Subject: Tracked rescue robot with an inspection arm

Hello,

We are a small firm that builds search robots to order for fire brigades, two a year. We need a new remotely driven tracked robot with an inspection arm. It goes into damaged buildings ahead of the crew and looks for people.

It must pass a doorway 700 mm clear and turn on the spot on a stair landing 1.1 m square. It climbs stairs and ramps up to 45 degrees, with steps up to 200 mm high, and sometimes drops off such a step. On level floor we want at least 0.5 m/s. The crew lifts it into a van from both sides, so keep it under 85 kg.

The arm carries a colour camera, a thermal camera, a lamp and a carbon dioxide sensor with microphone. The camera must look over a wall 1.5 m high, and the arm must reach 1.1 m ahead of the tracks. Allow 0.5 kg extra at its end for whatever each brigade adds.

Our laptop, 380 x 250 x 28 mm and 2.2 kg, rides on the robot. Our chargers are 24 V. One charge must last 0.7 hours of hard work, and packs must be changeable on site.

Expect plaster dust, grit and splashing water, but no immersion. A stop button on the robot must cut every drive. After that, or after a power failure, the robot must stay where it is on the stair, and the arm must not come down.

We repair these ourselves, so track tension must be adjustable on the finished robot with hex keys, and screws and bearings must be standard metric sizes.

The budget is 25,000 euros a robot, without laptop and cameras. There is no separate money for set-up costs.

Regards,
Workshop manager

# The design

**What the stairs and the arm ask**

I size at 85 kg, or 834 N.

- Slope: 834 × sin 45° = 590 N of pull.
- Raising the robot on flippers: 834 / 4 × 0.225 m = 47 N m each.
- Level arm, fully out: a mass budget of 1.8 kg at 0.35 m, 1.5 at 0.80, 1.0 at 1.35 and 0.5 at 1.43 gives 38 N m at the shoulder. Across a 45 degree slope, yaw sees 27 N m.
- Lifting: 417 N on each side.

**1. Long on the stair, short on the landing**

At 45 degrees, 200 mm steps put the stair noses 283 mm apart. The robot should span three pitches, 849 mm. A plain track with 849 mm between its axles, so 1,065 mm long and 432 mm wide, sweeps a 1,149 mm circle and cannot turn on the landing. So the main tracks have a 480 mm wheelbase, and four flippers of 225 mm add length when needed. Flat, they give 930 mm between the tip axles. Upright, the robot sweeps 919 mm.

Each flipper has its own drive. Coupled left to right, they would save two motors, but could not level the robot sideways on rubble.

**2. Everything through one axle**

A motor inside a flipper would need a cable across an endlessly turning joint. Instead, a 20 mm flipper shaft runs through a hollow 35 mm track axle on two needle bearings. The shaft is 100Cr6, hardened and ground, because the needles run directly on it. The axle is 7075, in two sealed 6007 bearings.

The flipper worm housings fill the narrow hull from 8 to 62 mm each side of the middle. The traction motors and batteries therefore go inside the belt loops. The closed side walls, pocketed to a 1.5 mm web, keep track dirt from the worms.

**3. Flippers that hold, and give way**

A planetary motor with a brake would hold a flipper, but needs large reducers. A single-start worm of 4.9 degrees lead holds by friction and uses a stock bronze wheel, which suits the budget. The price is efficiency: about a third passes the worm.

A landing would break a locked drive. The wheel therefore sits on its hub by a tolerance ring that slips at 180 N m. The twin keys then see 180 / 0.010 / 2 / (22 × 2.5) = 164 MPa. The angle sensor reads the shaft itself, so it stays true after a slip.

**4. Torque, axis by axis**

| Axis | Needed, N m | Rated, N m | Drive |
|---|---|---|---|
| Track, each | 32 | 38 | 350 W, 28:1 worm, 86:46 spur |
| Flipper | 47 | 70 | 120 W, 40:1, 30:1 worm |
| Yaw | 27 | 37.5 | 40 W, 300:1, 60:24 spur |
| Shoulder | 38 | 60 | 60 W, 375:1, 72:18 spur |
| Elbow | 16 | 25 | 30 W, 35:1, 30:1 worm |
| Head tilt | 1.5 | 3 | bus servo |

The track motor gives 350 / 335 = 1.04 N m; through 28 × 0.75 × 1.87 and the spur pair's losses, that is 40 N m. Where the belts bend round their pulleys, the cleats stand at 108 mm, and two tracks at their rated torque pull 703 N. On the straight run the pitch radius of 95.5 mm counts, which gives 796 N. The traction worm does not lock, so its motor has a spring brake.

The shoulder gearhead delivers 15 N m at the rated load; a current limit keeps it to 22.5. Its pinion runs in two bushes, so the gearhead's shaft carries torque only.

At 180 N m, torsion at the flipper shaft's key seats is 180,000 / (π × 20³ / 16 - 6 × 3.5 × 16.5² / 20) = 140 MPa.

**5. Belts that can be tightened from outside**

All pulleys have 60 teeth of T10 and a groove for the belt's centre rib, which keeps the belt on in a turn. Twelve printed PA12 pulleys need no tooling. They are bonded to metal hubs, which take the keys or bearings.

The front axles slide 3 mm each way. A pull screw inside and a jack screw outside move them, then clamped arms hold them. With the front flipper forward, hex keys reach all of these. I estimate 6.9 kN on the inner arm when the clutch slips, against 8.8 kN of friction; this needs a test.

**6. Reach without a long folded arm**

With a 550 mm upper arm and a 500 mm forearm, the camera stands at 1.47 m and the head reaches 1.05 m ahead. Both fall short. Folded, forearm and head already reach about 80 mm past the shoulder, and a longer fixed forearm would add to that. A 250 mm slide gives 1.72 m and 1.30 m.

The upper arm steps through stock square tubes of 45, 40 and 35 mm, bedded in epoxy, which takes up their tolerances. The slide's lead screw turns through a worm motor that holds it.

**7. Lifting by the rack**

The rack carries housing and laptop, and its rails are the grips. At 450 N, a 16 × 14 rail over 270 mm sees 58 MPa in its middle. Gripped at its end, 70 mm past a hoop, it sees 450 × 70 / 343 = 92 MPa at the screw hole. A hoop, 10 mm thick and 48 wide less its 6.6 hole, sees 450 × 101 / 690 = 66 MPa at its post when the rail is gripped right at it, or 83 when the rail is gripped at that end. A jerk can double these to 184 MPa in the rail and 166 in the hoop, still below the 276 at which 6061-T6 yields and the 193 of 5052-H32. Rails of 10 mm and hoops of 8 would see 360 and 260.

**8. Power, stop and cables**

Two 24 V, 15 Ah packs hold 720 Wh, or 1,030 W for 0.7 hours. Both traction motors at 18 A take 864 W of it. Ideal diodes let one pack be changed while the other works.

The stop circuit opens the contactor and cuts the current to the spring brakes on tracks, yaw and shoulder. Worms hold flippers, elbow and slide, and small spring brakes on their motors, in the same circuit, back them. The laptop stays on.

A conduit arches from housing to shoulder with 540 mm free for yaw. A fender keeps its slack off the right track. A coiled cord on a rod pays out the slide.

**Making two a year**

- Laser-cut 6061 plates, then milled, bored and tapped: hull, track and flipper plates.
- Laser-cut and bent 5052: covers, floor, housing, hoops. Bends replace welded corners.
- Turned and hobbed: axles, hubs, gears and worms. Worm flanks are hardened and polished.
- Printed PA12: pulleys, belt shoes, traction gear cases, slide bush.
- Sawn stock: arm tubes, webs, guides and TPU cleats.
- Bought: motors, bearings, worm wheels, belts, sensors and electronics, except the four driver boards, which are made for this robot.

**Assembly and service**

1. Screw up side walls, end walls and brace; fit inner housings and axles.
2. Insert flipper shafts and wheels. Set each worm mesh, then ream and dowel its housing to the wall.
3. Fit traction gears, bay floors, roofs and pulleys; close with the track plates.
4. Fit packs and belts, tension and clamp. Build each flipper outward.
5. Lower the deck with turret and shoulder; add floor, rack, housing, covers and mast.
6. Build the arm from shoulder to head, lay its conduits, and close the gaps of the head's box with silicone.

Packs come out through side hatches with four screws each. The elbow worm's upper bearing is held by retaining compound, and the tubes by epoxy, so those joints are slow to repair.

**Check against the brief**

Four needs below are still missed: grip on steep wet ramps, an unpowered head that stays up, a laptop sheltered from splashes, and packs that come out wherever the front axle is set. The model has no remedy for them yet, and that holds up its release.

- Doorway 700 mm: met, 631 mm over the hub screws.
- Landing 1.1 m: met, 919 mm with flippers and arm upright. At a grip of 1.0, turning asks 834 × 0.48 / 4 / 0.292 = 343 N a track plus the guides' friction; the peak of 90 N m gives 942.
- Mass 85 kg: the budget is 65 kg, but I expect nearer 75 with every screw. To be weighed.
- Lifting from both sides: strength met by calculation, 450 N a side against 417, and still met if a jerk doubles the load. Grip and balance to be tested, as the arm stands ahead of the rails. Rails and front hoop cannot come forward, as the housing's front end stands on that hoop. For the lift, the arm leans back over the housing, to a pose that the controller stores once the robot is weighed, so that the centre of mass lies between the hands.
- 45 degree stairs: on the straight run, 796 N of pull against 590 leaves 206 N for the belts' friction on their guides, enough up to a coefficient of 0.35. Pull, grip and balance to be tested. A smooth ramp asks a grip of 590 / 590 = 1.0, which is missed on wet concrete: softer cleats, which wear faster, must be tried, but rubber gives at most about 0.7 there, or 35 degrees. The manual bars wet ramps steeper than the measured grip holds. The buyer must be asked whether that limit will do; until then the need stays open.
- Drop of 200 mm: to be tested, once the landing's load on axles, printed pulleys and guides is worked out.
- 0.5 m/s: met by calculation, 0.6 m/s.
- Camera over 1.5 m: met, 1.72 m. Reach 1.1 m: met, 1.30 m. Both cameras, lamp and carbon dioxide sensor with microphone: met, all in the head. Remote driving: a 5 GHz radio is fitted; its range through walls is to be tested.
- 0.5 kg payload: met by calculation at shoulder, elbow and yaw. The whole robot may come out about 15% over its budget, and yaw across a 45 degree slope would then ask 27 × 1.15 = 31 N m. A 12 N m gearhead would give only 12 × 60 / 24 = 30, so yaw has one of 15 N m, like the shoulder's: 15 × 60 / 24 = 37.5. Yaw across such a slope is to be tested.
- 0.7 hours: with both tracks at full load, 165 W remain for everything else, of which the six small brakes take 24; to be tested.
- 24 V charging: met only with chargers for lithium packs, up to 10 A; the buyer must say whether theirs are. Laptop: room met, shelter from splashes missed. Its 380 × 250 mm lie strapped on the lid, but in the open; a splash cover isn't in the model yet and must be added. Pack change: missed at some settings of the front axle. At its middle setting a pack passes the front flipper's cleats with less than 1 mm to spare, and only with that flipper forward. With the front axle slid 1 mm or more back it fouls them, so the pack must be shortened or its bay moved before release. Spent packs cannot bring the flipper forward, so the controller warns the driver at 20% of the charge, with 8 minutes of hard work left.
- Dust and splashes: seals and filters fitted; to be tested. The head's face stands 0.5 mm off its box and its lenses, so a foam gasket lies behind it, and a membrane covers the gas sensor's hole. Silicone closes the box's corners, the cable's grommet and the joint round the pan servo.
- Stop: all drives are cut. Vibration can make a worm creep that holds by friction alone, so spring brakes of 0.05 N m back the worms of flippers, elbow and slide; a flipper asks 47 / (40 × 30) = 0.04. The brakes on tracks, yaw and shoulder still need a torque in their order: at least 32 / (28 × 1.87) = 0.61 N m a track, 27 / 750 = 0.04 and 38 / 1,500 = 0.03. Holding under vibration is to be tested. Missed at the head, which may nod unpowered: a tilt servo that holds 1.5 N m without current, or a brake on its axis, has to be worked out.
- Hex-key belt adjustment: met. Standard metric screws and bearings: met.
- 25,000 euros: not costed; a priced parts list, set-up included, has to show it before release. Printed pulleys, stock worm wheels and the absence of tooling serve it.

design.py (build123d, millimetres) builds the pieces and their assembly, and ends with product, the parts list, where each made piece names the folder of its shop programs. Its other words: bodies: what moves as one, the first standing still; joins: how the copies of a body hold; joints: a tree, each at 0 in the pose drawn; stops: copies that meet at the end of a range; couples: gears, screws, belts and cables; cables: drawn only; order: each copy with the way it comes from, and how far; show: about six seconds of the product at work; yearly: how many are made in a year; spec: the ratings, loads, sizes and flows of such a product; drives: what moves each axis; tools: tool points with their payload; tolerances: datums, sizes and fits that matter, by piece. Part 1 of 6:

FILE: design.py
"""Tracked rescue robot: two main tracks, four flippers and a six-axis inspection arm."""

import math
from collections import defaultdict
from contextlib import contextmanager
from functools import cache

from build123d import *


PITCH = 12
RAISED = 92
YAW, LEAN, ELBOW_BEND, TILT, PAN = 28, 5.5, 60.5, 10, 14

# ---- Belts and pulleys: T10 with a centre rib
WHEELBASE, FLIPPER_L = 480, 225
AXLE_Y = WHEELBASE / 2
BELT_PITCH, PULLEY_TEETH = 10, 60
PITCH_R = BELT_PITCH * PULLEY_TEETH / (2 * math.pi)
PULLEY_R, RIM_R, BELT_T, TOOTH_H, RIB_W, RIB_H = 94.6, 88.5, 2, 2.5, 10, 6
PULLEY_HUB_D, SPOKES, SPOKE_T, DISC_T = 52, 6, 2.5, 2.5
BACK_R = PULLEY_R + BELT_T
CLEAT_H = 11.5
ROLL_R = BACK_R + CLEAT_H
TRACK_X, TRACK_W, TRACK_CLEAT_PITCH = 146, 140, 30
FLIPPER_X, FLIPPER_W, FLIPPER_CLEAT_PITCH = 262.5, 75, 25

# ---- Hull. Here x runs out from the middle, y forward from mid-wheelbase, z up from the axles
HULL_IN, WALL_T, HULL_H, DECK_T, SKIN_T, TAIL_COVER_T, SKIN_BEND = 62, 8, 80, 6, 2, 4, 4
HULL_OUT, DECK_Z, EDGE_X = HULL_IN + WALL_T, HULL_H + DECK_T, HULL_IN + WALL_T / 2
NOSE = [(287, HULL_H), (334, 6), (334, -28), (290, -HULL_H)]
EDGE_SCREWS_Y, SLOPE_SCREWS_Y = (-250, -100, 100, 250), {True: (-28, 28), False: (0,)}  # along the upper and lower slope
DECK_POCKETS, DECK_POCKET_W, DECK_POCKET_H = [(-207, 94), (-54, 74), (72, 110)], 104, 4  # middle and length
END_WALL_Y, END_WALL_H, END_SCREW_Z = 296, 56, 35
BRACE_Y, BRACE_W = 110, 16
WALL_POCKETS = {1: [(-172, 30), (-99, 68), (10, 130), (109, 48), (172, 30)],
                -1: [(-172, 30), (-106, 82), (0, 110), (85, 40), (172, 30)]}  # upper and lower row: middle and length
WALL_POCKET_Z, WALL_POCKET_H, WALL_WEB_T = 35, 56, 1.5
WALL_END_POCKETS = [(217, 62, 48, 22), (316, -12, 24, 44)]  # over each axle, and in nose and tail
SEAL, SEAL_GAP, SEAL_MARGIN = (2 * HULL_IN, 10, 3), 2, 1  # foam in the laps of covers, deck and floor, squeezed 33%
LAP_HALF, LAP_L = HULL_IN - 0.2, SEAL[1] + 2 * SEAL_MARGIN  # the tongues between the side walls
PORT_Y, PORT_D = -125, 50
BATTERY_LEAD_Z, GROMMET_D, GLAND_D = 54, 14, 16  # where the leads pass the side walls
SENSOR_POST, SENSOR_POST_SCREWS, SENSOR_TAB = (15, 30, 66), [(0, -9), (0, 9)], (12, 8, 4)
MAGNET, MAGNET_HOLDER = (6, 3), (10, 6)  # diameter and length

# ---- Track bays, inside the belt loops
TRACK_PLATE_X, TRACK_PLATE_T, TRACK_PLATE_R = 209, 5, 88
BAY_W, BAY_X = TRACK_PLATE_X - HULL_OUT, (TRACK_PLATE_X + HULL_OUT) / 2
BAY_L, BAY_T, BAY_SCREWS_Y = 330, 8, (-140, 0, 140)
BAY_WINDOWS, FLOOR_WINDOW_W, ROOF_WINDOW_W = [(-109, 70), (-29, 66), (49, 66), (117, 46)], 104, 116  # middle and length
BAY_Z = HULL_H - BAY_T / 2
WEBS, WEB_H, WEB_SCREW_Z, WEB_HOLE_D, WEB_HOLES_X = [(-147, 55), (145, -55)], 32, 11, 18, (-42, -14, 14, 42)
TRACK_POCKETS, TRACK_POCKET_H = [(-28, -36, 268, 56), (-101, 33, 68, 62)], 3.5  # middle, length and height
GUIDE_W, GUIDE_T, GUIDE_L, GUIDE_SCREWS_Y = 20, 12, 370, (-156, 156)
GUIDE_RAMP, GUIDE_COUNTERBORE = (20, 8), (12, 3)  # length and drop; diameter and depth
GUIDES_X = [side * (RIB_W / 2 + 0.5 + GUIDE_W / 2) for side in (-1, 1)]
BATTERY, BATTERY_Y, BATTERY_Z = (126, 186, 54), 39, 12
BATTERY_X = TRACK_PLATE_X + 1.5 - BATTERY[0] / 2  # the hatch's pad is squeezed 30%
PACK_SOCKET, PACK_NOSE, PACK_SPIGOT_L, PACK_SOCKET_SCREWS = (40, 16, 16), (24, 12, 12), 9, [(-14, 0), (14, 0)]  # a blind-mate drawer connector
ROOF_PAD, ROOF_PADS_Y = (40, 10, 8), (10, 88)  # squeezed 25%, they press with the pack's weight
HATCH_PAD, HATCH_PADS_Z, PULL_STRAP = (150, 14), (-19, 19), (15, 1, 90)  # the strap's width, thickness and loose end
TRAY_T, TRAY_HALF, TRAY_SCREWS = 1.5, 94.5, [(x, y) for x in (-45, 45) for y in (-107, 107)]
TRAY_WINDOWS = [(8, y, 76, 62) for y in (-42, 42)]
HATCH, HATCH_T, HATCH_Z, HATCH_EAR_R = (200, 64), 2, BATTERY_Z + BATTERY[2] / 2, 7
HATCH_SCREWS = [(y, z) for y in (-60, 60) for z in (-35, 35)]  # 141 or more from the axles, clear of the flippers' roots

# ---- Axles: stations along x
AXLE_D, AXLE_BORE, AXLE_FROM, AXLE_TO = 35, 24, 59, 275
COLLAR_D, COLLAR_FROM, COLLAR_TO = 42, 75, 82
HOUSING_D, HOUSING_FLANGE, HOUSING_PCD, HOUSING_T, HOUSING_L = 72, 96, 84, 5, 17
TAKE_UP, TAKE_UP_SPIGOTS, TAKE_UP_FLANGE = 3, (20, 14), (78, 3)  # the front axles slide this far each way; inner and outer spigot
PULL_SCREW_X, NOSE_PLUG_D, JACK_Y, JACK_L = 55.5, 8, 160, 70
ARM_RING_D, ARM_T, ARM_PAD_W, ARM_EDGE, CLAMP_Y, CLAMP_Z, CLAMP_PITCH = 90, 6, 26, 9, 120, -38, 23  # the take-ups are clamped outside the flippers' roots
OUTER_BEARING_X, SLEEVE_X, ROOT_HUB_X, CLIP_X = 203.5, 217.5, 233, 271  # the outer bearing stands 0.5 off its housing's shoulder
PULLEY_END_X = OUTER_BEARING_X - 2  # a printed hub has 0.5 of end float behind its circlip
MAIN_RIM, FLIPPER_RIM = (101, 197), (235, 290)
AXLE_KEYS = ((84, 80), (ROOT_HUB_X + 0.5, 20))  # start, length; each seat stops short of a needle bearing's bore
ROOT_HUB, DRIVE_HUB, TRACK_GEAR_L, HUB_WALL = (48, CLIP_X - ROOT_HUB_X), (50, 60), 16, 3  # metal hubs: diameter and length; the nylon round them
HUB_RELIEF_D, HUB_LAND = 46, 8  # past its metal hub a main pulley clears the key, and rests on the axle by its end
NEEDLE_D, NEEDLE_W, SLEEVE_D, BUSH_D = 26, 20, 41, 47
SHAFT_D, SHAFT_FROM, SHAFT_TO, SHAFT_KEYS = 20, 24, 308, ((28.5, 28), (278, 28))  # two keys at each end
KEYS = {6: (2, 2, 1.2), 8: (3, 3, 1.8), 10: (3, 3, 1.8), 12: (4, 4, 2.5), 15: (5, 5, 3), 20: (6, 6, 3.5), 35: (8, 7, 4)}  # DIN 6885: width, height, seat
BEARINGS = {"608": (8, 22, 7), "6003": (17, 35, 10), "6004": (20, 42, 12), "6005": (25, 47, 12),
            "6007": (35, 62, 14), "6902": (15, 28, 7), "7001": (12, 28, 8), "7202": (15, 35, 11)}  # ISO 15
PRESS, SLIP = 0.02, 0.04  # interference and clearance, on the diameter
WORM_LEAD_IN = 0.8  # at the mouth of a worm's bearing seat
EDGE_BREAK = 0.3  # on cut edges that a hand meets; it is left out of the solids

# ---- Gearing: module and teeth
BACKLASH, WORM_BACKLASH = 0.12, 0.18
TRACK_GEARS, YAW_GEARS, SHOULDER_GEARS, SLIDE_GEARS = (2, 86, 46), (1.5, 60, 24), (1.25, 72, 18), (1.5, 30, 30)
FLIPPER_WORM, ELBOW_WORM = (2.5, 30, 29), (1.5, 30, 18)  # module, wheel's teeth, worm's pitch diameter
TRACK_FACE, TRACTION_FACE, TRACTION_DROP, TRACTION_FEET = 12, 32, 33, [(x, y) for x in (-22, 22) for y in (-22, 22)]
WORM_X, WORM_TILT, WORM_BOX, WORM_SEAT, WORM_HOLLOW = 35, 6, (54, 44, 100), 46, 94
WHEEL_W, ELBOW_WHEEL_W, GEAR_HOLE_D, PINION_HOLE_D = 24, 16, 44, 16
WHEEL_BORE, WHEEL_HUB_D, WHEEL_HUB_FROM, WHEEL_HOLLOW_D, WHEEL_FLANGE = 55, 36, 18.5, 34, (61, 2)
SLIP_RING, WHEEL_GROOVE = (52.5, 20), (53.8, 1.6)  # grooves for a BN 55 tolerance ring and an SW 55 snap ring: diameter and width
SHOULDER_HUB_D, SHOULDER_RECESS = 36, (77, 8)
PINION_HUB_D, PINION_RECESS, GEAR_HUB_D, GEAR_RECESS = 32, (77, 10), 54, (158, 6)  # recesses: diameter and depth
TRACK_CASE_GAP, TRACK_CASE_T, TRACK_CASE_H, TRACK_BACK_T, TRACK_CASE_LUG, TRACK_CASE_SCREWS = 1, 2, 22.5, 1.5, (7, 8), [(77, -58), (77, 58)]
WORM_BOX_SCREWS, WORM_BOX_DOWELS = [(14, -42), (-14, -42), (-14, 28)], [(-14, -28), (-14, 14)]  # toward the wheel, along the worm
WORM_FLANGE_SCREWS = [(x, y) for x in (-18, 18) for y in (-18, 18)]

# ---- Flippers: x along the flipper from its root, y across it
PLATE_R, PLATE_T, INNER_PLATE_T, INNER_PLATE_X, OUTER_PLATE_X = 90, 4, 3, 226, 296
PLATE_GAP = OUTER_PLATE_X - INNER_PLATE_X - INNER_PLATE_T
HUB_X, HUB_FLANGE_X, HUB_NECK_D, HUB_D, HUB_SPIGOT, HUB_PCD = AXLE_TO + 2.3, 287, 36, 64, 32, 50  # 0.3 of end float
SPACER_D, SPACER_Y, SPACER_PITCH = 10, 68, 25
TENSIONER_X, TENSIONER, TENSIONER_SCREWS_Y = 188, (14, 30, 11), (-10, 10)
TIP_D, TIP_HUB_D, TIP_HUB_W, TIP_RING_D = 17, 42, 35, 22
TIP_SLOT, KEY_SLOT_X, KEY_SLOT = 24, 165, (20, 7)  # a ball-end key reaches the jack screws through the key slots
WINDOW_X, WINDOW, GUARD, GUARD_T = 125, (90, 36), (110, 50), 2
COVER_T, COVER_SCREWS = 2, [(x, y) for x in (0, FLIPPER_L) for y in (-66, 66)]
DRAIN_D, DRAINS = 4, [(FLIPPER_L / 2 + x, y) for x in (-SPACER_PITCH, SPACER_PITCH) for y in (-33, 33)]
SHOE_L, SHOE_T = 116, 3
INNER_POCKETS = [(-60, 0, 36, 80), (200, -38, 88, 36), (200, 38, 88, 36), (275, 0, 44, 90), (183, -71, 60, 22), (183, 71, 60, 22),
                 (36, -56, 56, 44), (36, 56, 56, 44), (-26, -59, 36, 26), (-26, 59, 36, 26)]
OUTER_POCKETS = [*INNER_POCKETS, (110, 0, 80, 80)]
PLATE_WEB_T, POCKET_R = 1.5, 10

# ---- Turret and shoulder: z up from the deck, y along the arm's reach
TURRET_Y, TURRET_H, TURRET_FLANGE_T, TURRET_SPIGOT = 220, 42, 6, 56
TURRET_PCD, YAW_HUB_D, YAW_PINION_L = 106, 31, 17
YAW_STOP, STOP_PIN, STOP_PIN_R = 152, (6, 16), 36  # pins under the deck, 2 degrees past the controller's limits
TABLE_Z, TABLE_T, TABLE_PCD, SHOULDER_Z = 52, 8, 46, 119
SHOULDER_DROP = SHOULDER_Z - TABLE_Z - TABLE_T
CHEEK_X, CHEEK_T, CASE_T, CHEEK_SCREWS_Y = 26, 14, 36, (-18, 22)
CASE = [(35, -SHOULDER_DROP), (56, -25), (56, 22), (25, 56), (-25, 56), (-76, -12), (-76, -45), (-62, -SHOULDER_DROP)]
CASE_SCREWS = [(49, -22), (22, 49.5), (-22, 49), (-70, -44), (8, -54)]
CASE_COVER_T, CASE_DOWELS = 5, [(-42, -53.5), (-57, 2)]
PINION_BUSH = (18, 22, 10)  # one each side of the shoulder's pinion
CASE_ROOMS = (48.5, 22)  # radii round gear and pinion
SHOULDER_MOTOR_ANGLE, SHOULDER_MOTOR_PCD, SENSOR_PCD = 210, 35, 51
YAW_BRACKET, YAW_BRACKET_SCREW_X, YAW_MOTOR_PCD, YAW_PILOT_D = (84, 44, 30), 34, 35, 22
CHEEK_R, BRAKE_LAMP_Z = 31, 1

# ---- Upper arm: z along it from the shoulder. Tubes: side, wall, from, to
UPPER_L, FOOT_W, FOOT_SPIGOT_L, FOOT_BORE, TUBE_R = 550, 45, 40, (24, 70), 4.5
SLEEVE_TUBE, MIDDLE_TUBE, UPPER_TUBE = (45, 2, 65, 200), (40, 2, 107, 290), (35, 2, 230, 504)  # stock sections, bedded in epoxy
FOOT_SCREWS_Z, SLEEVE_BOLTS_Z, MIDDLE_BOLTS_Z, PLUG_SCREW_Z, UPPER_PORT_Z = (75, 95), (130, 180), (245, 275), 492, 361
BULKHEAD_Z, BULKHEAD_T = 328, 8
ELBOW_W, ELBOW_BACK, ELBOW_BOTTOM, ELBOW_TOP, ELBOW_R, ELBOW_ROOM = 44, 26, 40, 38, 33, 52
ELBOW_SLOT = (11, 34)  # the worm is greased through it
ELBOW_CAP_PCD, ELBOW_PLUG_L, ELBOW_MOTOR_PCD = 58, 28, 22
ELBOW_PLUG_SCREWS = [(x, y) for x in (-17, 17) for y in (-21.5, 21.5)]
YOKE_X, YOKE_T, YOKE_SQUARE, YOKE_SCREWS = 26, 6, 11, [(92, 26), (122, 26)]
SHAFT_SQUARE = YOKE_SQUARE - 0.1  # the elbow shaft's ends

# ---- Forearm: z along it from the elbow, y up from its tubes' axis, x to the left
FOREARM_L, FOREARM_RISE, SLIDE_TRAVEL = 500, 63, 250
OUTER_TUBE, INNER_TUBE, MOUTH_TUBE = (35, 2, 82, 435), (25, 2, 104, 446), (45, 4, 337, 435)
SADDLE_L, SADDLE_DROP, SADDLE_TOP, TAIL_T, TAIL_R, GEAR_COVER_H = 50, 47, 17, 10, 28, 19
SADDLE_CAP_SCREWS = [(x, z) for x in (-22, 22) for z in (17, 42)]
TAIL_SCREWS, GEAR_COVER_SCREWS = [(x, y) for x in (-22, 22) for y in (-11, 8)], [(22.5, -23), (22.5, 23)]
RETAINER_D, RETAINER_T, RETAINER_PCD, SLIDE_FACE = 40, 3, 31, 10
SLIDE_MOTOR_PCD, SCREW_LEAD, CARRIAGE_L, MOUTH_SCREWS_Z = 28, 4, 22, (365, 420)
ROD_X, ROD_D, ROD_FROM, ROD_EYE_L, ROD_EYE_T = -39, 8, 72, 14, 4  # the rod beside the forearm carries the head's cable

# ---- Wrist and head
SERVO, SERVO_NOSE, HORN_H, HORN_PCD = (40, 61, 41), 13, 5, 20
SERVO_FACE_SCREWS = [(x, y) for x in (-16, 16) for y in (-37, -22)]
SERVO_END_SCREWS = [(x, y) for x in (-16.5, 16.5) for y in (-16.5, 16.5)]
WRIST_FLANGE_T, WRIST_SCREW_Z, WRIST_YOKE_L, WRIST_YOKE_T = 6, 441, 35, 2
HEAD, HEAD_T, HEAD_POST_L, FACE_T, HEAD_PORT_Y = (136, 92, 46), 1.5, 45, 3, 4
HEAD_POSTS = [(x, y) for x in (-60, 60) for y in (-38, 38)]
HEAD_GASKET_T, GAS_MEMBRANE = 0.8, (16, 0.5)  # the gasket is squeezed 38%; the membrane's diameter and thickness
HEAD_HUB = ((59, 0), (12, 50, 30))  # place and body
HEAD_SENSORS = {"Head camera": ((0, 24), (34, 34, 32), 16), "Thermal camera": ((38, 24), (26, 26, 36), 12),
                "Head lamp": ((-38, 24), (28, 28, 38), 22), "Gas sensor": ((-38, -18), (30, 36, 24), 8)}  # place, body, window

# ---- Rack, housing and mast
HOOPS_Y, HOOP_Z, HOOP_HALF, HOOP_W, HOOP_T, HOOP_TOP, POST_X, MOUNT_X, MOUNT_H = (-270, 0), 115, 129, 20, 10, 179, 46, 62, 12
HOOP_MIDDLE_W, HOOP_TAPER_X = 48, 103  # under the housing
RAIL_X, RAIL_W, RAIL_T, RAIL_HALF, RAIL_END, LIFT_LOAD = 147, 16, 14, 172, (33, 205), 450
RADIO, RADIO_AT, RADIO_SCREWS_Y, ANTENNA_AT = (68, 136, 34), (-176, -168), (-15, 45), (22, -56)
SMA = (6.35, 0.7)  # the antenna's connector, 1/4-36 UNS
FENDER_X, FENDER_Y, FENDER_FOOT_Y, FENDER_T = (51, 69, 205), (90, 245), (108, 176), 2  # its foot's edge, riser and outer edge; ahead of the laptop
FENDER_SCREWS = [(58, 120), (58, 164)]
BOX, BOX_T, BOX_Y = (230, 350, 100), 1.5, -147
BOX_Z = HOOP_Z + HOOP_T + MOUNT_H
LID_SCREWS_Y, LID_SCREW_DROP, LID_FLANGES, LID_GAP = (-130, 130), 10, (18, 10), 2
GASKET_W, GASKET_T, CORNER_SEAL, VENTS_AT, FILTER = 8, 3, (12, 1.5, 95), (-12, 45), (130, 56, 5)  # the gasket is squeezed 33%
LAPTOP, LAPTOP_Y, STRAP_X, STRAP_W, STRAP_T = (250, 380, 28), -145, 88, 25, 1.5
BOARD, BOARD_T, STANDOFF_H = (100, 80), 1.6, 8
BOARD_HOLES = [(x, y) for x in (-45, 45) for y in (-35, 35)]
BOARD_PLUGS = {"supply": (0, 32), "motor A": (-28, 32), "motor B": (28, 32), "sensor A": (-27, -33), "sensor B": (27, -33), "bus": (0, -33), "brake": (-40, -16),
               "stop": (-40, -25.5)}
BOARDS_AT = [(x, y) for x in (-56, 56) for y in (100, -58)]
MODULES = {"Traction driver": ((-66, 22), (76, 70, 26)), "Contactor": ((66, 36), (56, 40, 52)), "Fuse block": ((66, -2), (76, 28, 30)),
           "Converter 12 V": ((-22, -124), (56, 40, 22)), "Converter 5 V": ((30, -124), (40, 36, 20)), "Inertial sensor": ((0, -158), (24, 24, 12)),
           "Drive fuses": ((-8, 157), (76, 28, 30)), "Servo converter": ((90, -124), (40, 36, 20)), "Network switch": ((-90, -124), (40, 36, 20)),
           "Brake chopper": ((-56, -158), (76, 26, 28)), "Pack combiner": ((56, -158), (76, 26, 20))}
STOP_AT, SWITCH_AT, LAMPS_AT = (-55, 62), (-10, 62), [(22, 70), (58, 80)]  # on the rear wall
CHARGE_AT, FRONT_GLAND = (-52, 60), (52, 70)  # on the front wall
SIDE_GLANDS, SIDE_LAMP_AT, TAIL_GLANDS = [(-100, 30), (75, 69)], (100, 74), [(-3, 0), (21, 0)]
MAST_X, MAST_LEAN, MAST_D, MAST_L, SOCKET_D, SOCKET_L, SOCKET_DEPTH = 35, 15, 25, 208, 40, 56, 28
MAST_BRACKET, MAST_BRACKET_W, MAST_BRACKET_T = [(-30, 0), (32, 0), (32, 63), (115, 63)], 70, 3
MAST_RADIO_Y, REAR_CAMERA, REAR_CAMERA_SCREWS, TAIL_LAMP_X = 62, (120, 50, 54), [(-28, 0), (28, 0)], 50
UPPER_PORT_D = 10
TRUNK_D, ARM_CONDUIT_D, CONDUIT_D, HEAD_CABLE_D = 20, 13, 10, 7
HOLDER_X, HOLDER_W, HOLDER_EYE, HOLDER_TILT, HOLDER_T = 78, 14, (58, 22), 30, 4  # on the shoulder motor; its eye lies up and out, and looks upward
UPPER_TIES_Z, FOREARM_TIES_Z, MAST_TIES_Z, MAST_CONDUITS = (310, 458), (175, 305), (112, 165), [(17, 5), (17, -5)]
WRIST_TIE_Z, WRIST_CONDUIT = 456, (12, -24.5)

CLEARANCE = {3: 3.4, 4: 4.5, 5: 5.5, 6: 6.6, 8: 9}  # ISO 273
WASHERS = {4: (4.3, 9, 0.8), 6: (6.4, 12, 1.6), 8: (8.4, 16, 1.6)}  # ISO 7089
COARSE = {3: 0.5, 4: 0.7, 5: 0.8, 6: 1, 8: 1.25, 10: 1.5}
X, Y, Z = Vector(1, 0, 0), Vector(0, 1, 0), Vector(0, 0, 1)
ON_BASE = (Align.CENTER, Align.CENTER, Align.MIN)


# ======== Shared features
def polar(radius, angle):
    return radius * math.cos(math.radians(angle)), radius * math.sin(math.radians(angle))


def bolt_circle(diameter, count, start=0):
    return [polar(diameter / 2, start + 360 * k / count) for k in range(count)]


def level(points, z):
    return [(x, y, z) for x, y in points]


def drill(mouths, way, diameter, depth, sink=None):
    """Holes from each mouth along way; sink is the diameter of a 90 degree countersink."""
    with Locations(*[Plane(origin=mouth, z_dir=way).location for mouth in mouths]):
        Cylinder(diameter / 2, depth, align=ON_BASE, mode=Mode.SUBTRACT)
        if sink:
            Cone(sink / 2, diameter / 2, (sink - diameter) / 2, align=ON_BASE, mode=Mode.SUBTRACT)


def pierce(points, diameter):
    """Round holes in the open sketch."""
    with Locations(*points):
        Circle(diameter / 2, mode=Mode.SUBTRACT)


def pockets(rows, plane, depth):
    """rows: (x, y, length, width), sunk along the plane's normal."""
    with BuildSketch(plane) as outlines:
        for x, y, length, width in rows:
            with Locations((x, y)):
                RectangleRounded(length, width, POCKET_R)
    extrude(outlines.sketch, amount=depth, mode=Mode.SUBTRACT)


def turned(start, outside, inside=(), lead=0.5):
    """Half section of a round piece about z. outside and inside: (diameter, up to z) from start on. Edges get a lead-in."""
    def steps(rows):
        return [(d / 2, z) for (d, to), at in zip(rows, [start, *(to for _, to in rows)]) for z in (at, to)]

    corners = steps(outside) + steps(inside or [(0, outside[-1][1])])[::-1]
    outline = []
    for a, b, c in zip([corners[-1], *corners], corners, [*corners[1:], corners[0]]):
        back, on = Vector(a) - Vector(b), Vector(c) - Vector(b)
        convex = on.cross(back).Z > 0 and b[0] > 0 and min(back.length, on.length) > 2.1 * lead > 0
        outline += [Vector(b) + way.normalized() * lead for way in (back, on)] if convex else [Vector(b)]
    with BuildSketch(Plane.XZ) as section:
        Polygon(*outline, align=None)
    return section.sketch


def strip(points, thickness, radius, plane=Plane.XZ):
    """Section of bent sheet. The points run along one face, and the metal lies to their left."""
    points = [Vector(p) for p in points]
    ways = [(b - a).normalized() for a, b in zip(points, points[1:])]
    lefts = [Z.cross(w) for w in ways]
    mitres = [lefts[0], *((a + b) / (1 + a.dot(b)) for a, b in zip(lefts, lefts[1:])), lefts[-1]]
    far = [p + m * thickness for p, m in zip(points, mitres)]
    with BuildSketch(plane) as section:
        Polygon(*far[::-1], *points, align=None)
        for near, other, a, b in zip(points[1:], far[1:], ways, ways[1:]):
            inner, outer = (other, near) if a.cross(b).Z > 0 else (near, other)
            fillet(section.vertices().sort_by_distance(inner)[0], radius)
            fillet(section.vertices().sort_by_distance(outer)[0], radius + thickness)
    return section.sketch


def keyway_to(bore):
    width, height, seat = KEYS[bore]
    return bore / 2 + height - seat + 0.2


def keyway(bore, start, end, twin=False):
    """Keyway in a hub about z, toward +x; its twin lies toward -x."""
    with Locations((0, 0, start)):
        Box(keyway_to(bore) * (1 + twin), KEYS[bore][0], end - start, align=(Align.CENTER if twin else Align.MIN, Align.CENTER, Align.MIN), mode=Mode.SUBTRACT)


def key_seats(diameter, keys, side=1):
    """Seats for round-ended keys in a shaft about z, toward +x or -x."""
    width, height, seat = KEYS[diameter]
    with BuildSketch(Plane.YZ.offset(side * (diameter / 2 - seat))) as seats:
        for start, length in keys:
            with Locations((0, start + length / 2)):
                SlotOverall(length, width, rotation=90)
    return extrude(seats.sketch, amount=side * height, mode=Mode.SUBTRACT)


def tooth_outline(module, teeth, z=0, helix=0, backlash=BACKLASH, addendum=1):
    """Involute teeth of 20 degrees, one centred on +x."""
    pitch = module * teeth / 2 / math.cos(math.radians(helix))
    base, root, tip = pitch * math.cos(math.radians(20)), pitch - 1.25 * module, pitch + addendum * module

    def half(r):
        roll = math.acos(min(base / r, 1))
        return 90 / teeth + math.degrees(math.tan(math.radians(20)) - math.radians(20) - math.tan(roll) + roll - backlash / 2 / pitch)

    foot = max(base, root)
    flank = [(r, half(r)) for r in (foot, (foot + tip) / 2, tip)]
    step = 360 / teeth
    with BuildLine() as tooth:
        for side in (-1, 1):
            ThreePointArc(*[polar(r, side * a) for r, a in flank])
            if foot > root:
                Line(polar(root, side * half(foot)), polar(foot, side * half(foot)))
        Line(polar(tip, -half(tip)), polar(tip, half(tip)))
        Line(polar(root, half(foot)), polar(root, step - half(foot)))
    return Face(Wire([Pos(0, 0, z) * Rot(0, 0, k * step) * edge for k in range(teeth) for edge in tooth.edges()]))


def centres(module, teeth, other):
    return module * (teeth + other) / 2


def lead_angle(module, teeth, diameter):
    return round(math.degrees(math.asin(module / diameter)), 1)


def worm_lead(module, teeth, diameter):
    return round(math.pi * module / math.cos(math.radians(lead_angle(module, teeth, diameter))), 2)


def worm_centres(module, teeth, diameter):
    return (module * teeth + diameter) / 2 + 0.15


def wheel_throat(module, teeth, diameter):
    return module * teeth / 2 / math.cos(math.radians(lead_angle(module, teeth, diameter))) + module


def worm_root_width(module, teeth, diameter):
    return round(worm_lead(module, teeth, diameter) / 2 - 2.5 * module * math.tan(math.radians(20)), 1)


def spur_gear(module, teeth, face, bore, hub_d=0, hub=None, tight=0, twin=False):
    """Teeth over face (from, to), with a keyed bore; the hub runs over hub (from, to)."""
    start, end = hub or face
    with BuildPart() as gear:
        extrude(tooth_outline(module, teeth, face[0]), amount=face[1] - face[0], dir=Z)
        if hub:
            revolve(turned(start, [(hub_d, end)]), Axis.Z)
        drill([(0, 0, start)], Z, bore - tight, end - start)
        keyway(bore, start, end, twin)
    return gear.part


def recess(size, hub_d, start):
    """Thins the web of the open gear, from z = start up."""
    with BuildSketch(Plane.XY.offset(start)) as web:
        Circle(size[0] / 2)
        pierce([(0, 0)], hub_d)
    extrude(web.sketch, amount=size[1], mode=Mode.SUBTRACT)


def worm_wheel(gearing, width, bore, hub_d=0, hub=None):
    """A stock right-hand wheel, its throat hobbed to wrap the worm; a tooth is centred on +x at z = 0. A hub (from, to) is keyed."""
    module, teeth, diameter = gearing
    helix, worm, throat = lead_angle(*gearing), worm_centres(*gearing), wheel_throat(*gearing)
    twist = math.degrees(width * math.tan(math.radians(helix)) / (module * teeth / 2))
    outline = tooth_outline(module, teeth, -width / 2, helix, WORM_BACKLASH, 1.4).rotate(Axis.Z, -twist / 2)
    with BuildPart() as root:
        Cylinder(throat, width)
        Torus(worm, diameter / 2 + 1.25 * module - 0.1, mode=Mode.SUBTRACT)
    with BuildPart() as wheel:
        add(Solid.extrude_linear_with_rotation(outline, (0, 0, 0), (0, 0, width), twist))
        Torus(worm, worm - throat, mode=Mode.SUBTRACT)
        add(root.part)
        start, end = hub or (-width / 2, width / 2)
        if hub:
            revolve(turned(start, [(hub_d, end)]), Axis.Z)
            keyway(bore, start, end)
        drill([(0, 0, start)], Z, bore, end - start)
    return wheel.part


def worm_grooves(gearing, half):
    """Turns of a right-hand groove over z = -half to half; it crosses +x at z = 0."""
    module, _, diameter = gearing
    lead, root, top = worm_lead(*gearing), diameter / 2 - 1.25 * module, diameter / 2 + module + 0.3
    narrow = worm_root_width(*gearing) / 2
    wide = narrow + (top - root) * math.tan(math.radians(20))
    with BuildSketch(Plane.XZ) as section:
        Polygon((root, -narrow), (top, -wide), (top, wide), (root, narrow), align=None)
    turn = Solid.sweep(section.sketch.faces()[0], Wire([Edge.make_helix(lead, lead, diameter / 2)]), is_frenet=True)
    count = math.ceil(half / lead + 0.5)
    return [Pos(0, 0, k * lead) * turn for k in range(-count, count)]


def square_tube(tube, radius=TUBE_R):
    side, wall, start, end = tube
    with BuildPart() as part:
        with BuildSketch(Plane.XY.offset(start)):
            RectangleRounded(side, side, radius)
            if radius > wall:
                RectangleRounded(side - 2 * wall, side - 2 * wall, radius - wall, mode=Mode.SUBTRACT)
            else:
                Rectangle(side - 2 * wall, side - 2 * wall, mode=Mode.SUBTRACT)
        extrude(amount=end - start)
    return part.part


def ring(bore, outside, height, lead=0.3):
    with BuildPart() as part:
        revolve(turned(0, [(outside, height)], [(bore, height)], lead), Axis.Z)
    return part.part


def open_box(size, thickness):
    """A tray with four walls bent up, and open corners."""
    width, length, height = size
    flat = 2 * thickness
    with BuildPart() as tray:
        for plane, span, run in ((Plane.XZ, width, length), (Plane.YZ, length, width)):
            section = strip([(-span / 2, height), (-span / 2, 0), (span / 2, 0), (span / 2, height)], thickness, thickness, plane)
            extrude(section, amount=run / 2 - flat - 0.5, both=True)
    return tray.part


TRACTION_Y, TURRET_SCREWS = centres(*TRACK_GEARS) - AXLE_Y, bolt_circle(TURRET_PCD, 6, 30)
YAW_MOTOR_Y = TURRET_Y - centres(*YAW_GEARS)
SHOULDER_MOTOR_AT = polar(centres(*SHOULDER_GEARS), SHOULDER_MOTOR_ANGLE)
ELBOW_Y, SLIDE_MOTOR_X = worm_centres(*ELBOW_WORM), centres(*SLIDE_GEARS)


def slope(upper=True):
    """The middle of the nose's upper or lower slope: z is square to it, x across the hull."""
    a, b = (Vector(0, *p) for p in (NOSE[:2] if upper else NOSE[2:]))
    return Plane(origin=(a + b) / 2, x_dir=X, z_dir=X.cross(b - a))


def worm_plane(end):
    """A flipper's worm: z along it toward the middle of the hull, y toward its wheel."""
    along, up = Vector(0, -end * polar(1, WORM_TILT)[0], polar(1, WORM_TILT)[1]), Vector(0, end * polar(1, WORM_TILT)[1], polar(1, WORM_TILT)[0])
    return Plane(origin=Vector(0, end * AXLE_Y, 0) - up * worm_centres(*FLIPPER_WORM), x_dir=up.cross(along), z_dir=along)


# ======== Hull
FRAME_SCREWS = [(e * END_WALL_Y, z) for e in (-1, 1) for z in (-END_SCREW_Z, END_SCREW_Z)] + [(e * BRACE_Y, 0) for e in (-1, 1)]
BAY_SCREWS = [(y, z) for y in BAY_SCREWS_Y for z in (-BAY_Z, BAY_Z)]
WEB_SCREWS = [(y, z + up * WEB_SCREW_Z) for y, z in WEBS for up in (-1, 1)]


def by_worm(end, points):
    """Where these places on a worm housing lie on the side wall (y, z)."""
    return [tuple(worm_plane(end).from_local_coords((0, *p)))[1:] for p in points]


HOUSING_SCREWS = [(y - AXLE_Y, z) for y, z in bolt_circle(HOUSING_PCD, 4, 45)]
SIDE_POCKETS = [(y, up * WALL_POCKET_Z, length, WALL_POCKET_H) for up, row in WALL_POCKETS.items() for y, length in row]
SIDE_POCKETS += [(end * y, *rest) for end in (-1, 1) for y, *rest in WALL_END_POCKETS]
INNER_CLAMPS, OUTER_CLAMPS = ([(CLAMP_Y, CLAMP_Z + k * CLAMP_PITCH) for k in row] for row in ((-1, 0, 1), (-0.5, 0.5)))


def take_up_slots(points, width):
    """They run along the flipper's worm."""
    with Locations(*points):
        SlotCenterToCenter(2 * TAKE_UP, width, rotation=-WORM_TILT, mode=Mode.SUBTRACT)


def axle_openings():
    """A bore for the rear axle, and a slot for the front one."""
    pierce([(-AXLE_Y, 0)], HOUSING_D)
    pierce(HOUSING_SCREWS, 5)
    take_up_slots([(AXLE_Y, 0)], HOUSING_D)


@cache
def make_side_wall():
    """x runs along the hull, y up."""
    with BuildPart() as wall:
        with BuildSketch() as outline:
            Polygon(*NOSE[::-1], *[(-y, z) for y, z in NOSE], align=None)
            fillet(outline.vertices(), SKIN_BEND)
            axle_openings()
            pierce(FRAME_SCREWS + WEB_SCREWS + by_worm(-1, WORM_BOX_SCREWS) + by_worm(1, WORM_BOX_SCREWS), CLEARANCE[5])
            pierce(by_worm(-1, WORM_BOX_DOWELS) + by_worm(1, WORM_BOX_DOWELS), 6)
            pierce(BAY_SCREWS, CLEARANCE[4])
            pierce(INNER_CLAMPS, 8)
            pierce([(BATTERY_Y, BATTERY_LEAD_Z)], GROMMET_D + 0.3)
            pierce([(BATTERY_Y + y, BATTERY_LEAD_Z + z) for y, z in PACK_SOCKET_SCREWS], CLEARANCE[3])
            pierce([(0, -TRACTION_DROP)], GLAND_D + 0.3)
        extrude(amount=WALL_T / 2, both=True)
        for side in (-1, 1):  # the web between the pockets keeps the tracks' dirt from the worms
            pockets(SIDE_POCKETS, Plane.XY.offset(side * WALL_WEB_T / 2), side * WALL_T)
        for up in (-1, 1):
            drill([(y, up * HULL_H, 0) for y in EDGE_SCREWS_Y], -up * Y, 5, 14)
            for end in (-1, 1):
                face = slope(up > 0)
                mouths = [face.from_local_coords((0, y)) for y in SLOPE_SCREWS_Y[up > 0]]
                drill([(end * p.Y, p.Z, 0) for p in mouths], (-end * face.z_dir.Y, -face.z_dir.Z, 0), 4, 10)
    return wall.part


@cache
def make_end_wall():
    with BuildPart() as wall:
        with BuildSketch():
            Rectangle(2 * HULL_IN, 2 * END_WALL_H)
            pierce(SENSOR_POST_SCREWS, CLEARANCE[4])
            pierce([(-PULL_SCREW_X, 0), (PULL_SCREW_X, 0)], CLEARANCE[5])
            with Locations((0, -END_SCREW_Z), (0, END_SCREW_Z)):
                RectangleRounded(88, 28, 8, mode=Mode.SUBTRACT)
            pierce([(-22, 0), (22, 0)], 24)
        extrude(amount=WALL_T / 2, both=True)
        for side in (-1, 1):
            drill([(side * HULL_IN, z, 0) for z in (-END_SCREW_Z, END_SCREW_Z)], -side * X, 5, 13)
    return wall.part


@cache
def make_brace():
    reach = HULL_IN - 14
    with BuildPart() as brace:
        with BuildSketch():
            for side in (-1, 1):
                SlotCenterToCenter(2 * math.hypot(reach, BRACE_Y), BRACE_W, rotation=side * math.degrees(math.atan2(BRACE_Y, reach)))
            with GridLocations(2 * HULL_IN - 20, 2 * BRACE_Y, 2, 2):
                Rectangle(20, BRACE_W + 4)
        extrude(amount=WALL_T / 2, both=True)
        for side in (-1, 1):
            drill([(side * HULL_IN, y, 0) for y in (-BRACE_Y, BRACE_Y)], -side * X, 5, 13)
    return brace.part


EDGE_SCREWS = [(x, y) for x in (-EDGE_X, EDGE_X) for y in EDGE_SCREWS_Y]
RACK_POSTS = [(x, y) for x in (-POST_X, POST_X) for y in HOOPS_Y]


def hull_skin(half):
    """Outline of deck and floor."""
    with BuildSketch() as outline:
        RectangleRounded(2 * HULL_OUT + 6, 2 * half, 3)
        pierce(EDGE_SCREWS, CLEARANCE[5])
    return outline.sketch


STOP_ANGLE = 180 - YAW_STOP - 2 * math.degrees(math.asin(STOP_PIN[0] / 2 / STOP_PIN_R))
STOP_PINS = [polar(STOP_PIN_R, side * STOP_ANGLE) for side in (-1, 1)]


@cache
def make_deck():
    with BuildPart() as deck:
        extrude(hull_skin(NOSE[0][0]), amount=DECK_T)
        drill([(0, TURRET_Y, 0)], Z, TURRET_SPIGOT, DECK_T)
        drill([(x, TURRET_Y + y, 0) for x, y in TURRET_SCREWS], Z, 6, DECK_T)
        drill([(x, TURRET_Y + y, 0) for x, y in STOP_PINS], Z, STOP_PIN[0] + 0.1, DECK_T)
        drill([(x, YAW_MOTOR_Y - 10, 0) for x in (-YAW_BRACKET_SCREW_X, YAW_BRACKET_SCREW_X)], Z, CLEARANCE[5], DECK_T)
        drill(level(RACK_POSTS, 0), Z, 6, DECK_T)
        drill(level(FENDER_SCREWS, 0), Z, 5, DECK_T)
        drill([(0, PORT_Y, 0)], Z, PORT_D, DECK_T)
        with BuildSketch():
            for y, length in DECK_POCKETS:
                with Locations((0, y)):
                    RectangleRounded(DECK_POCKET_W, length, 12)
        extrude(amount=DECK_POCKET_H, mode=Mode.SUBTRACT)
    return deck.part


def on_slope(upper, z, inset=0):
    """(y, z) at that height, on a line that runs inset inside the nose's upper or lower slope."""
    face = slope(upper).offset(-inset)
    return Vector(face.origin.Y + (z - face.origin.Z) * face.y_dir.Y / face.y_dir.Z, z)


FLOOR_LAP = Plane(origin=Vector(0, *NOSE[3]) - slope(False).z_dir * SEAL_GAP, x_dir=-X, z_dir=slope(False).z_dir)
DECK_LAP = Plane(origin=(0, NOSE[0][0] + SEAL_MARGIN, HULL_H - SEAL_GAP), x_dir=-X, z_dir=Z)  # the tongues' outer faces; y runs to their free edges


@cache
def make_floor():
    """Its ends are bent up behind the covers."""
    bend, edge = on_slope(False, -HULL_H - SKIN_T, SEAL_GAP), FLOOR_LAP.from_local_coords((0, LAP_L))
    with BuildPart() as floor:
        extrude(hull_skin(math.floor(bend.X) - SKIN_T), amount=SKIN_T)
        rise = edge.Z - bend.Y
        extrude(strip([(-edge.Y, rise), (-bend.X, 0), (bend.X, 0), (edge.Y, rise)], SKIN_T, SKIN_T, Plane.YZ), amount=LAP_HALF, both=True)
    return floor.part


@cache
def make_hull_seal():
    with BuildPart() as seal:
        Box(*SEAL, align=ON_BASE)
    return seal.part


def slope_screws(upper):
    return [(x, y) for x in (-EDGE_X, EDGE_X) for y in SLOPE_SCREWS_Y[upper]]


def end_cover(thickness):
    """Its tongue tucks under the deck, and its lower edge laps over the floor's."""
    under = DECK_LAP.origin.Z - thickness
    bend, half = on_slope(True, under), HULL_OUT + 3
    with BuildPart() as cover:
        extrude(strip([(DECK_LAP.origin.Y - LAP_L, under), bend, *NOSE[1:]], thickness, SKIN_BEND, Plane.YZ), amount=half, both=True)
        shoulders = Plane(origin=(0, bend.X, bend.Y), x_dir=X, z_dir=-slope().y_dir).offset(1 - SKIN_BEND)
        with Locations(*[shoulders.location * Pos(side * half, 0) for side in (-1, 1)]):
            Box(2 * (half - LAP_HALF), 4 * LAP_L, 2 * LAP_L, align=ON_BASE, mode=Mode.SUBTRACT)
        for upper in (True, False):
            drill([slope(upper).from_local_coords(p) for p in slope_screws(upper)], slope(upper).z_dir, CLEARANCE[4], thickness)
    return cover.part


NOSE_PLUGS = [(x, NOSE[1][0] + SKIN_T, 0) for x in (-PULL_SCREW_X, PULL_SCREW_X)]


@cache
def make_nose_cover():
    """A key reaches the take-ups' pull screws through two plugged holes."""
    with BuildPart() as cover:
        add(end_cover(SKIN_T))
        drill(NOSE_PLUGS, -Y, NOSE_PLUG_D, SKIN_T)
    return cover.part


SOCKET_SCREWS = [(-9, 0), (9, 0)]


@cache
def make_tail_cover():
    """Thicker than the nose's, as it carries the mast."""
    with BuildPart() as cover:
        add(end_cover(TAIL_COVER_T))
        drill([slope().from_local_coords((x - MAST_X, y, 0)) for x, y in SOCKET_SCREWS], slope().z_dir, CLEARANCE[5], TAIL_COVER_T)
        drill([slope().from_local_coords(p) for p in TAIL_GLANDS], slope().z_dir, GLAND_D + 0.3, TAIL_COVER_T)
    return cover.part


SENSOR_Z, SENSOR_GROOVE = END_WALL_Y - WALL_T / 2 - AXLE_Y, SENSOR_TAB[1] + 0.05


@cache
def make_sensor_post():
    """Stands out from an end wall along z, between the two flipper shafts. The sensors' tabs slide in its grooves as the axles are taken up."""
    with BuildPart() as post:
        Box(*SENSOR_POST, align=ON_BASE)
        with Locations(*[Location((side * SENSOR_POST[0] / 2, 0, SENSOR_Z), (-WORM_TILT, 0, 0)) for side in (-1, 1)]):
            Box(2 * SENSOR_TAB[2], SENSOR_GROOVE, 2 * SENSOR_POST[2], mode=Mode.SUBTRACT)
        drill(level(SENSOR_POST_SCREWS, 0), Z, 4, 12)
    return post.part


@cache
def make_magnet_holder():
    """Keeps an angle sensor's magnet 3 away from the steel of its shaft; z = 0 is the shaft's end."""
    with BuildPart() as holder:
        revolve(turned(0.2 - MAGNET[1], [(MAGNET[0], 0), MAGNET_HOLDER], lead=0.3), Axis.Z)
        drill([(0, 0, MAGNET_HOLDER[1])], -Z, MAGNET[0] + 0.1, MAGNET[1])
    return holder.part


# ======== Track bays
def bay_plate(windows, width):
    with BuildPart() as plate:
        with BuildSketch():
            Rectangle(BAY_W, BAY_L)
            pierce([(side * (TRACK_X - BAY_X) + x, y) for side in (-1, 1) for x in GUIDES_X for y in GUIDE_SCREWS_Y], 5)  # for the left or the right bay
            for y, length in windows:
                with Locations((0, y)):
                    RectangleRounded(width, length, 10, mode=Mode.SUBTRACT)
        extrude(amount=BAY_T / 2, both=True)
        for side in (-1, 1):
            drill([(side * BAY_W / 2, y, 0) for y in BAY_SCREWS_Y], -side * X, 4, 14)
    return plate.part


@cache
def make_bay_floor():
    with BuildPart() as plate:
        add(bay_plate(BAY_WINDOWS[1:], FLOOR_WINDOW_W))
        drill([(x, TRACTION_Y + y, -BAY_T / 2) for x, y in TRACTION_FEET], Z, CLEARANCE[6], BAY_T, sink=13.5)
    return plate.part


@cache
def make_bay_roof():
    with BuildPart() as plate:
        add(bay_plate(BAY_WINDOWS, ROOF_WINDOW_W))
        drill([(x, BATTERY_Y + y, -BAY_T / 2) for x, y in TRAY_SCREWS], Z, 4, BAY_T)
    return plate.part


@cache
def make_bay_web():
    """Stands on edge across a bay, and carries the track plate's load to the side wall."""
    with BuildPart() as web:
        Box(BAY_W, BAY_T, WEB_H)
        drill([(x, -BAY_T / 2, 0) for x in WEB_HOLES_X], Y, WEB_HOLE_D, BAY_T)
        for side in (-1, 1):
            drill([(side * BAY_W / 2, 0, z) for z in (-WEB_SCREW_Z, WEB_SCREW_Z)], -side * X, 5, 14)
    return web.part


@cache
def make_belt_guide():
    """A pair carries the belt between the pulleys, and its rib runs between them. The ramps lift the teeth of a belt that a step has pushed in."""
    half, (run, drop), (across, sunk) = GUIDE_L / 2, GUIDE_RAMP, GUIDE_COUNTERBORE
    with BuildPart() as guide:
        with BuildSketch(Plane.YZ) as outline:
            Polygon((-half, 0), (half, 0), (half, GUIDE_T - drop), (half - run, GUIDE_T), (run - half, GUIDE_T), (-half, GUIDE_T - drop), align=None)
            fillet(outline.vertices().group_by(Axis.Y)[-1], GUIDE_T)
        extrude(amount=GUIDE_W / 2, both=True)
        drill([(0, y, GUIDE_T) for y in GUIDE_SCREWS_Y], -Z, across, sunk)
        drill([(0, y, GUIDE_T - sunk) for y in GUIDE_SCREWS_Y], -Z, CLEARANCE[5], GUIDE_T, sink=11.2)
    return guide.part


@cache
def make_battery_tray():
    top, bottom, lip = HULL_H - BAY_T, BATTERY_Z - TRAY_T, TRAY_SCREWS[-1][1] + 6
    half, stop = TRAY_HALF + TRAY_T, BATTERY_X - BATTERY[0] / 2 - BAY_X
    with BuildPart() as tray:
        points = [(-lip, top - TRAY_T), (-half, top - TRAY_T), (-half, bottom), (half, bottom), (half, top - TRAY_T), (lip, top - TRAY_T)]
        extrude(strip(points, TRAY_T, TRAY_T, Plane.YZ.offset(stop + 2)), amount=BATTERY[0] - 10, dir=X)
        extrude(strip([(stop - TRAY_T, bottom + 16), (stop - TRAY_T, bottom), (0, bottom)], TRAY_T, TRAY_T), amount=TRAY_HALF - 20, both=True)  # stops the pack
        drill(level(TRAY_SCREWS, top), -Z, CLEARANCE[4], TRAY_T)
        pockets(TRAY_WINDOWS, Plane.XY.offset(bottom), TRAY_T)
    return tray.part


JACK_SCREWS = [(JACK_Y, z) for z in TENSIONER_SCREWS_Y]

def track_plate(side):
    """x runs along the hull, y up; the pockets face the bay."""
    with BuildPart() as plate:
        with BuildSketch():
            SlotCenterToCenter(WHEELBASE, 2 * TRACK_PLATE_R)
            axle_openings()
            take_up_slots(OUTER_CLAMPS, CLEARANCE[6])  # behind the front flipper
            pierce(INNER_CLAMPS, CLEARANCE[8])  # a long key reaches the inner clamp through these
            pierce(BAY_SCREWS, CLEARANCE[4])
            pierce(WEB_SCREWS, CLEARANCE[5])
            pierce([(BATTERY_Y + y, HATCH_Z + z) for y, z in HATCH_SCREWS], 4)
            with Locations((BATTERY_Y, HATCH_Z)):
                RectangleRounded(BATTERY[1] + 6, BATTERY[2] + 2, 3, mode=Mode.SUBTRACT)
            with Locations(*[Pos(y, 0) * Rot(0, 0, a) for y in (-AXLE_Y, AXLE_Y) for a in range(0, 360, 90) if (y, a) != (AXLE_Y, 180)]):  # behind the flippers
                SlotArc(Edge.make_circle(66, start_angle=-26, end_angle=26), 22, mode=Mode.SUBTRACT)
        extrude(amount=TRACK_PLATE_T / 2, both=True)
        pockets(TRACK_POCKETS, Plane.XY.offset(-side * TRACK_PLATE_T / 2), side * TRACK_POCKET_H)
        drill(level(JACK_SCREWS, -side * TRACK_PLATE_T / 2), side * Z, CLEARANCE[4], TRACK_PLATE_T, sink=9.4)
    return plate.part


@cache
def make_left_track_plate():
    return track_plate(-1)


@cache
def make_right_track_plate():
    return track_plate(1)


@cache
def make_battery_hatch():
    with BuildPart() as hatch:
        with BuildSketch():
            RectangleRounded(*HATCH, 6)
            with Locations(*[(y, 0) for y, z in HATCH_SCREWS if z > 0]):
                SlotCenterToCenter(2 * HATCH_SCREWS[-1][1], 2 * HATCH_EAR_R, rotation=90)
            pierce(HATCH_SCREWS, CLEARANCE[4])
        extrude(amount=HATCH_T)
    return hatch.part


@cache
def make_battery_pad():
    with BuildPart() as pad:
        Box(*HATCH_PAD, TRACK_PLATE_T, align=ON_BASE)
    return pad.part


@cache
def make_roof_pad():
    with BuildPart() as pad:
        Box(*ROOF_PAD, align=ON_BASE)
    return pad.part


# ======== Axles and traction
@cache
def make_axle_housing():
    _, seat, width = BEARINGS["6007"]
    with BuildPart() as housing:
        revolve(turned(-HOUSING_T, [(HOUSING_FLANGE, 0), (HOUSING_D - SLIP, HOUSING_L - HOUSING_T)], [(seat - PRESS, width - HOUSING_T), (54, HOUSING_L - HOUSING_T)]), Axis.Z)
        drill(level(bolt_circle(HOUSING_PCD, 4, 45), 0), -Z, CLEARANCE[5], HOUSING_T)
    return housing.part


def take_up_groove(wall):
    """DIN 471: diameter, from, to."""
    return HOUSING_D - 3, wall + 0.1, wall + 2.75


TAKE_UP_FROM = -ARM_T - TAKE_UP_FLANGE[1]


def take_up_housing(wall, spigot):
    """Slides in a slot; its arm and the wall lie between its flange and a circlip."""
    _, seat, width = BEARINGS["6007"]
    groove, start, end = take_up_groove(wall)
    with BuildPart() as housing:
        revolve(turned(TAKE_UP_FROM, [(TAKE_UP_FLANGE[0], -ARM_T), (HOUSING_D - SLIP, spigot)], [(seat - PRESS, width - HOUSING_T), (54, spigot)]), Axis.Z)
        revolve(turned(start, [(HOUSING_D, end)], [(groove, end)], 0), Axis.Z, mode=Mode.SUBTRACT)
    return housing.part


@cache
def make_take_up_arm():
    """Ties a front axle's housing to its wall. When the flipper's clutch slips, the inner one carries 6.9 kN, and its three M8 hold 8.8 kN
    by friction; the outer one carries 1.8 kN, and its two M6 hold 2.9. x runs forward from the axle, y up."""
    middle, half = CLAMP_Y - AXLE_Y, CLAMP_PITCH + ARM_EDGE
    back, front, neck = middle - ARM_PAD_W / 2, middle + ARM_PAD_W / 2, WEBS[1][1] + WEB_H / 2 + 2  # the neck passes over the bay's web
    with BuildPart() as arm:
        with BuildSketch() as outline:
            Polygon((back, CLAMP_Z + half), (back, CLAMP_Z - half), (front, CLAMP_Z - half), (front, neck), (front + 20, neck), (0, -20), (0, 12), (front, CLAMP_Z + half), align=None)
            Circle(ARM_RING_D / 2)
            fillet(outline.vertices().filter_by(lambda v: v.X < 0), 6)
            pierce([(0, 0)], HOUSING_D)
            take_up_slots([(middle, z) for _, z in INNER_CLAMPS], CLEARANCE[8])
            pierce([(middle, z) for _, z in OUTER_CLAMPS], 6)
        extrude(amount=ARM_T / 2, both=True)
    return arm.part


@cache
def make_inner_take_up():
    """A screw through the end wall draws it forward while its arm is unclamped."""
    with BuildPart() as housing:
        add(take_up_housing(WALL_T, TAKE_UP_SPIGOTS[0]))
        drill([(HOUSING_D / 2, 0, HULL_OUT - PULL_SCREW_X)], -X, 5, HOUSING_D / 2)
    return housing.part


@cache
def make_outer_take_up():
    """A jack screw on the track plate pushes it forward."""
    return take_up_housing(TRACK_PLATE_T, TAKE_UP_SPIGOTS[1])


@cache
def make_hollow_axle():
    outside = [(AXLE_D, COLLAR_FROM), (COLLAR_D, COLLAR_TO), (AXLE_D, OUTER_BEARING_X - 1.6), (33, OUTER_BEARING_X),
               (AXLE_D, CLIP_X), (33, CLIP_X + 1.6), (AXLE_D, AXLE_TO)]  # grooves: DIN 471
    inside = [(NEEDLE_D - 2 * PRESS, AXLE_FROM + NEEDLE_W), (AXLE_BORE, AXLE_TO - NEEDLE_W), (NEEDLE_D - 2 * PRESS, AXLE_TO)]
    with BuildPart() as axle:
        revolve(turned(AXLE_FROM, outside, inside), Axis.Z)
        key_seats(AXLE_D, AXLE_KEYS)
    return axle.part


@cache
def make_axle_sleeve():
    return ring(AXLE_D + SLIP, SLEEVE_D - 0.08, ROOT_HUB_X - SLEEVE_X, 0.5)


GEAR_HOLES = bolt_circle(108, 6, 30)


@cache
def make_track_gear():
    module, teeth, _ = TRACK_GEARS
    with BuildPart() as gear:
        add(spur_gear(module, teeth, (0, TRACK_FACE), AXLE_D, GEAR_HUB_D, (0, TRACK_GEAR_L)))
        recess(GEAR_RECESS, GEAR_HUB_D, TRACK_FACE - GEAR_RECESS[1])
        drill(level(GEAR_HOLES, 0), Z, GEAR_HOLE_D, TRACK_FACE)
    return gear.part


@cache
def make_track_pinion():
    module, _, teeth = TRACK_GEARS
    with BuildPart() as pinion:
        add(spur_gear(module, teeth, (0, TRACK_FACE + 2), 15, PINION_HUB_D, (0, 25)))
        recess(PINION_RECESS, PINION_HUB_D, 0)
        drill(level(bolt_circle(55, 6, 30), 0), Z, PINION_HOLE_D, TRACK_FACE + 2)
        drill([(PINION_HUB_D / 2, 0, 20.5)], -X, 5, 8)
    return pinion.part


def track_case_outline(over, lugs=False):
    """Round the tips of gear and pinion; the axle is at the origin."""
    module, gear, pinion = TRACK_GEARS
    with BuildSketch() as outline:
        Circle(module * (gear + 2) / 2 + over)
        with Locations((centres(*TRACK_GEARS), 0)):
            Circle(module * (pinion + 2) / 2 + over)
        for screw in TRACK_CASE_SCREWS * lugs:
            SlotCenterPoint(Vector(screw) * 0.9, screw, 2 * TRACK_CASE_LUG[0])
    return outline.sketch


@cache
def make_track_case_back():
    """Lies on the axle housing, and keeps its bearing in."""
    with BuildPart() as plate:
        with BuildSketch():
            add(track_case_outline(TRACK_CASE_GAP + TRACK_CASE_T, lugs=True))
            pierce([(0, 0)], 57)
            pierce(bolt_circle(HOUSING_PCD, 4, 45), CLEARANCE[5])
            pierce(TRACK_CASE_SCREWS, 5.4)
        extrude(amount=TRACK_BACK_T)
    return plate.part


@cache
def make_track_case():
    """Shuts the traction gears in with their grease, and carries the belt's inner edge round the axle."""
    with BuildPart() as case:
        extrude(track_case_outline(TRACK_CASE_GAP + TRACK_CASE_T), amount=TRACK_CASE_H)
        extrude(track_case_outline(TRACK_CASE_GAP + TRACK_CASE_T, lugs=True), amount=TRACK_CASE_LUG[1])
        extrude(track_case_outline(TRACK_CASE_GAP), amount=TRACK_CASE_H - TRACK_CASE_T, mode=Mode.SUBTRACT)
        drill([(0, 0, 0)], Z, DRIVE_HUB[0] + 2 * HUB_WALL + 3, TRACK_CASE_H)
        drill([(centres(*TRACK_GEARS), 0, 0)], Z, PINION_HUB_D + 1, TRACK_CASE_H)
        drill(level(TRACK_CASE_SCREWS, 0), Z, CLEARANCE[4], TRACK_CASE_LUG[1])
    return case.part


def pulley(rim, middle, hub, web, hub_d=PULLEY_HUB_D):
    """T10 pulley with a groove for the belt's rib. A disc carries the torque, ribs stiffen the rim. rim, hub and web: (from, to) along z."""
    step, floor, half, groove_r = 360 / PULLEY_TEETH, PULLEY_R - TOOTH_H - 0.2, RIB_W / 2 + 0.5, PULLEY_R - RIB_H - 0.5
    land = [(floor, -2.3), (PULLEY_R, -1), (PULLEY_R, 1), (floor, 2.3)]
    with BuildPart() as wheel:
        with BuildSketch(Plane.XY.offset(rim[0])):
            Polygon(*[polar(r, k * step + a * step / 7.6) for k in range(PULLEY_TEETH) for r, a in land], align=None)
            Circle(RIM_R, mode=Mode.SUBTRACT)
        extrude(amount=rim[1] - rim[0])
        with BuildSketch(Plane.XY.offset(web[0])):
            with PolarLocations((RIM_R + hub_d / 2) / 2, SPOKES, 30):
                Rectangle(RIM_R - hub_d / 2 + 3, SPOKE_T)
        extrude(amount=web[1] - web[0])
        with Locations((0, 0, middle)):
            Cylinder(groove_r - 1, DISC_T)
        revolve(turned(middle - half - 4, [(2 * RIM_R + 2, middle + half + 4)], [(2 * groove_r - 8, middle + half + 4)], 0), Axis.Z)
        revolve(turned(middle - half, [(2 * BACK_R, middle + half)], [(2 * groove_r, middle + half)], 0), Axis.Z, mode=Mode.SUBTRACT)
        revolve(turned(hub[0], [(hub_d, hub[1])]), Axis.Z)
    return wheel.part
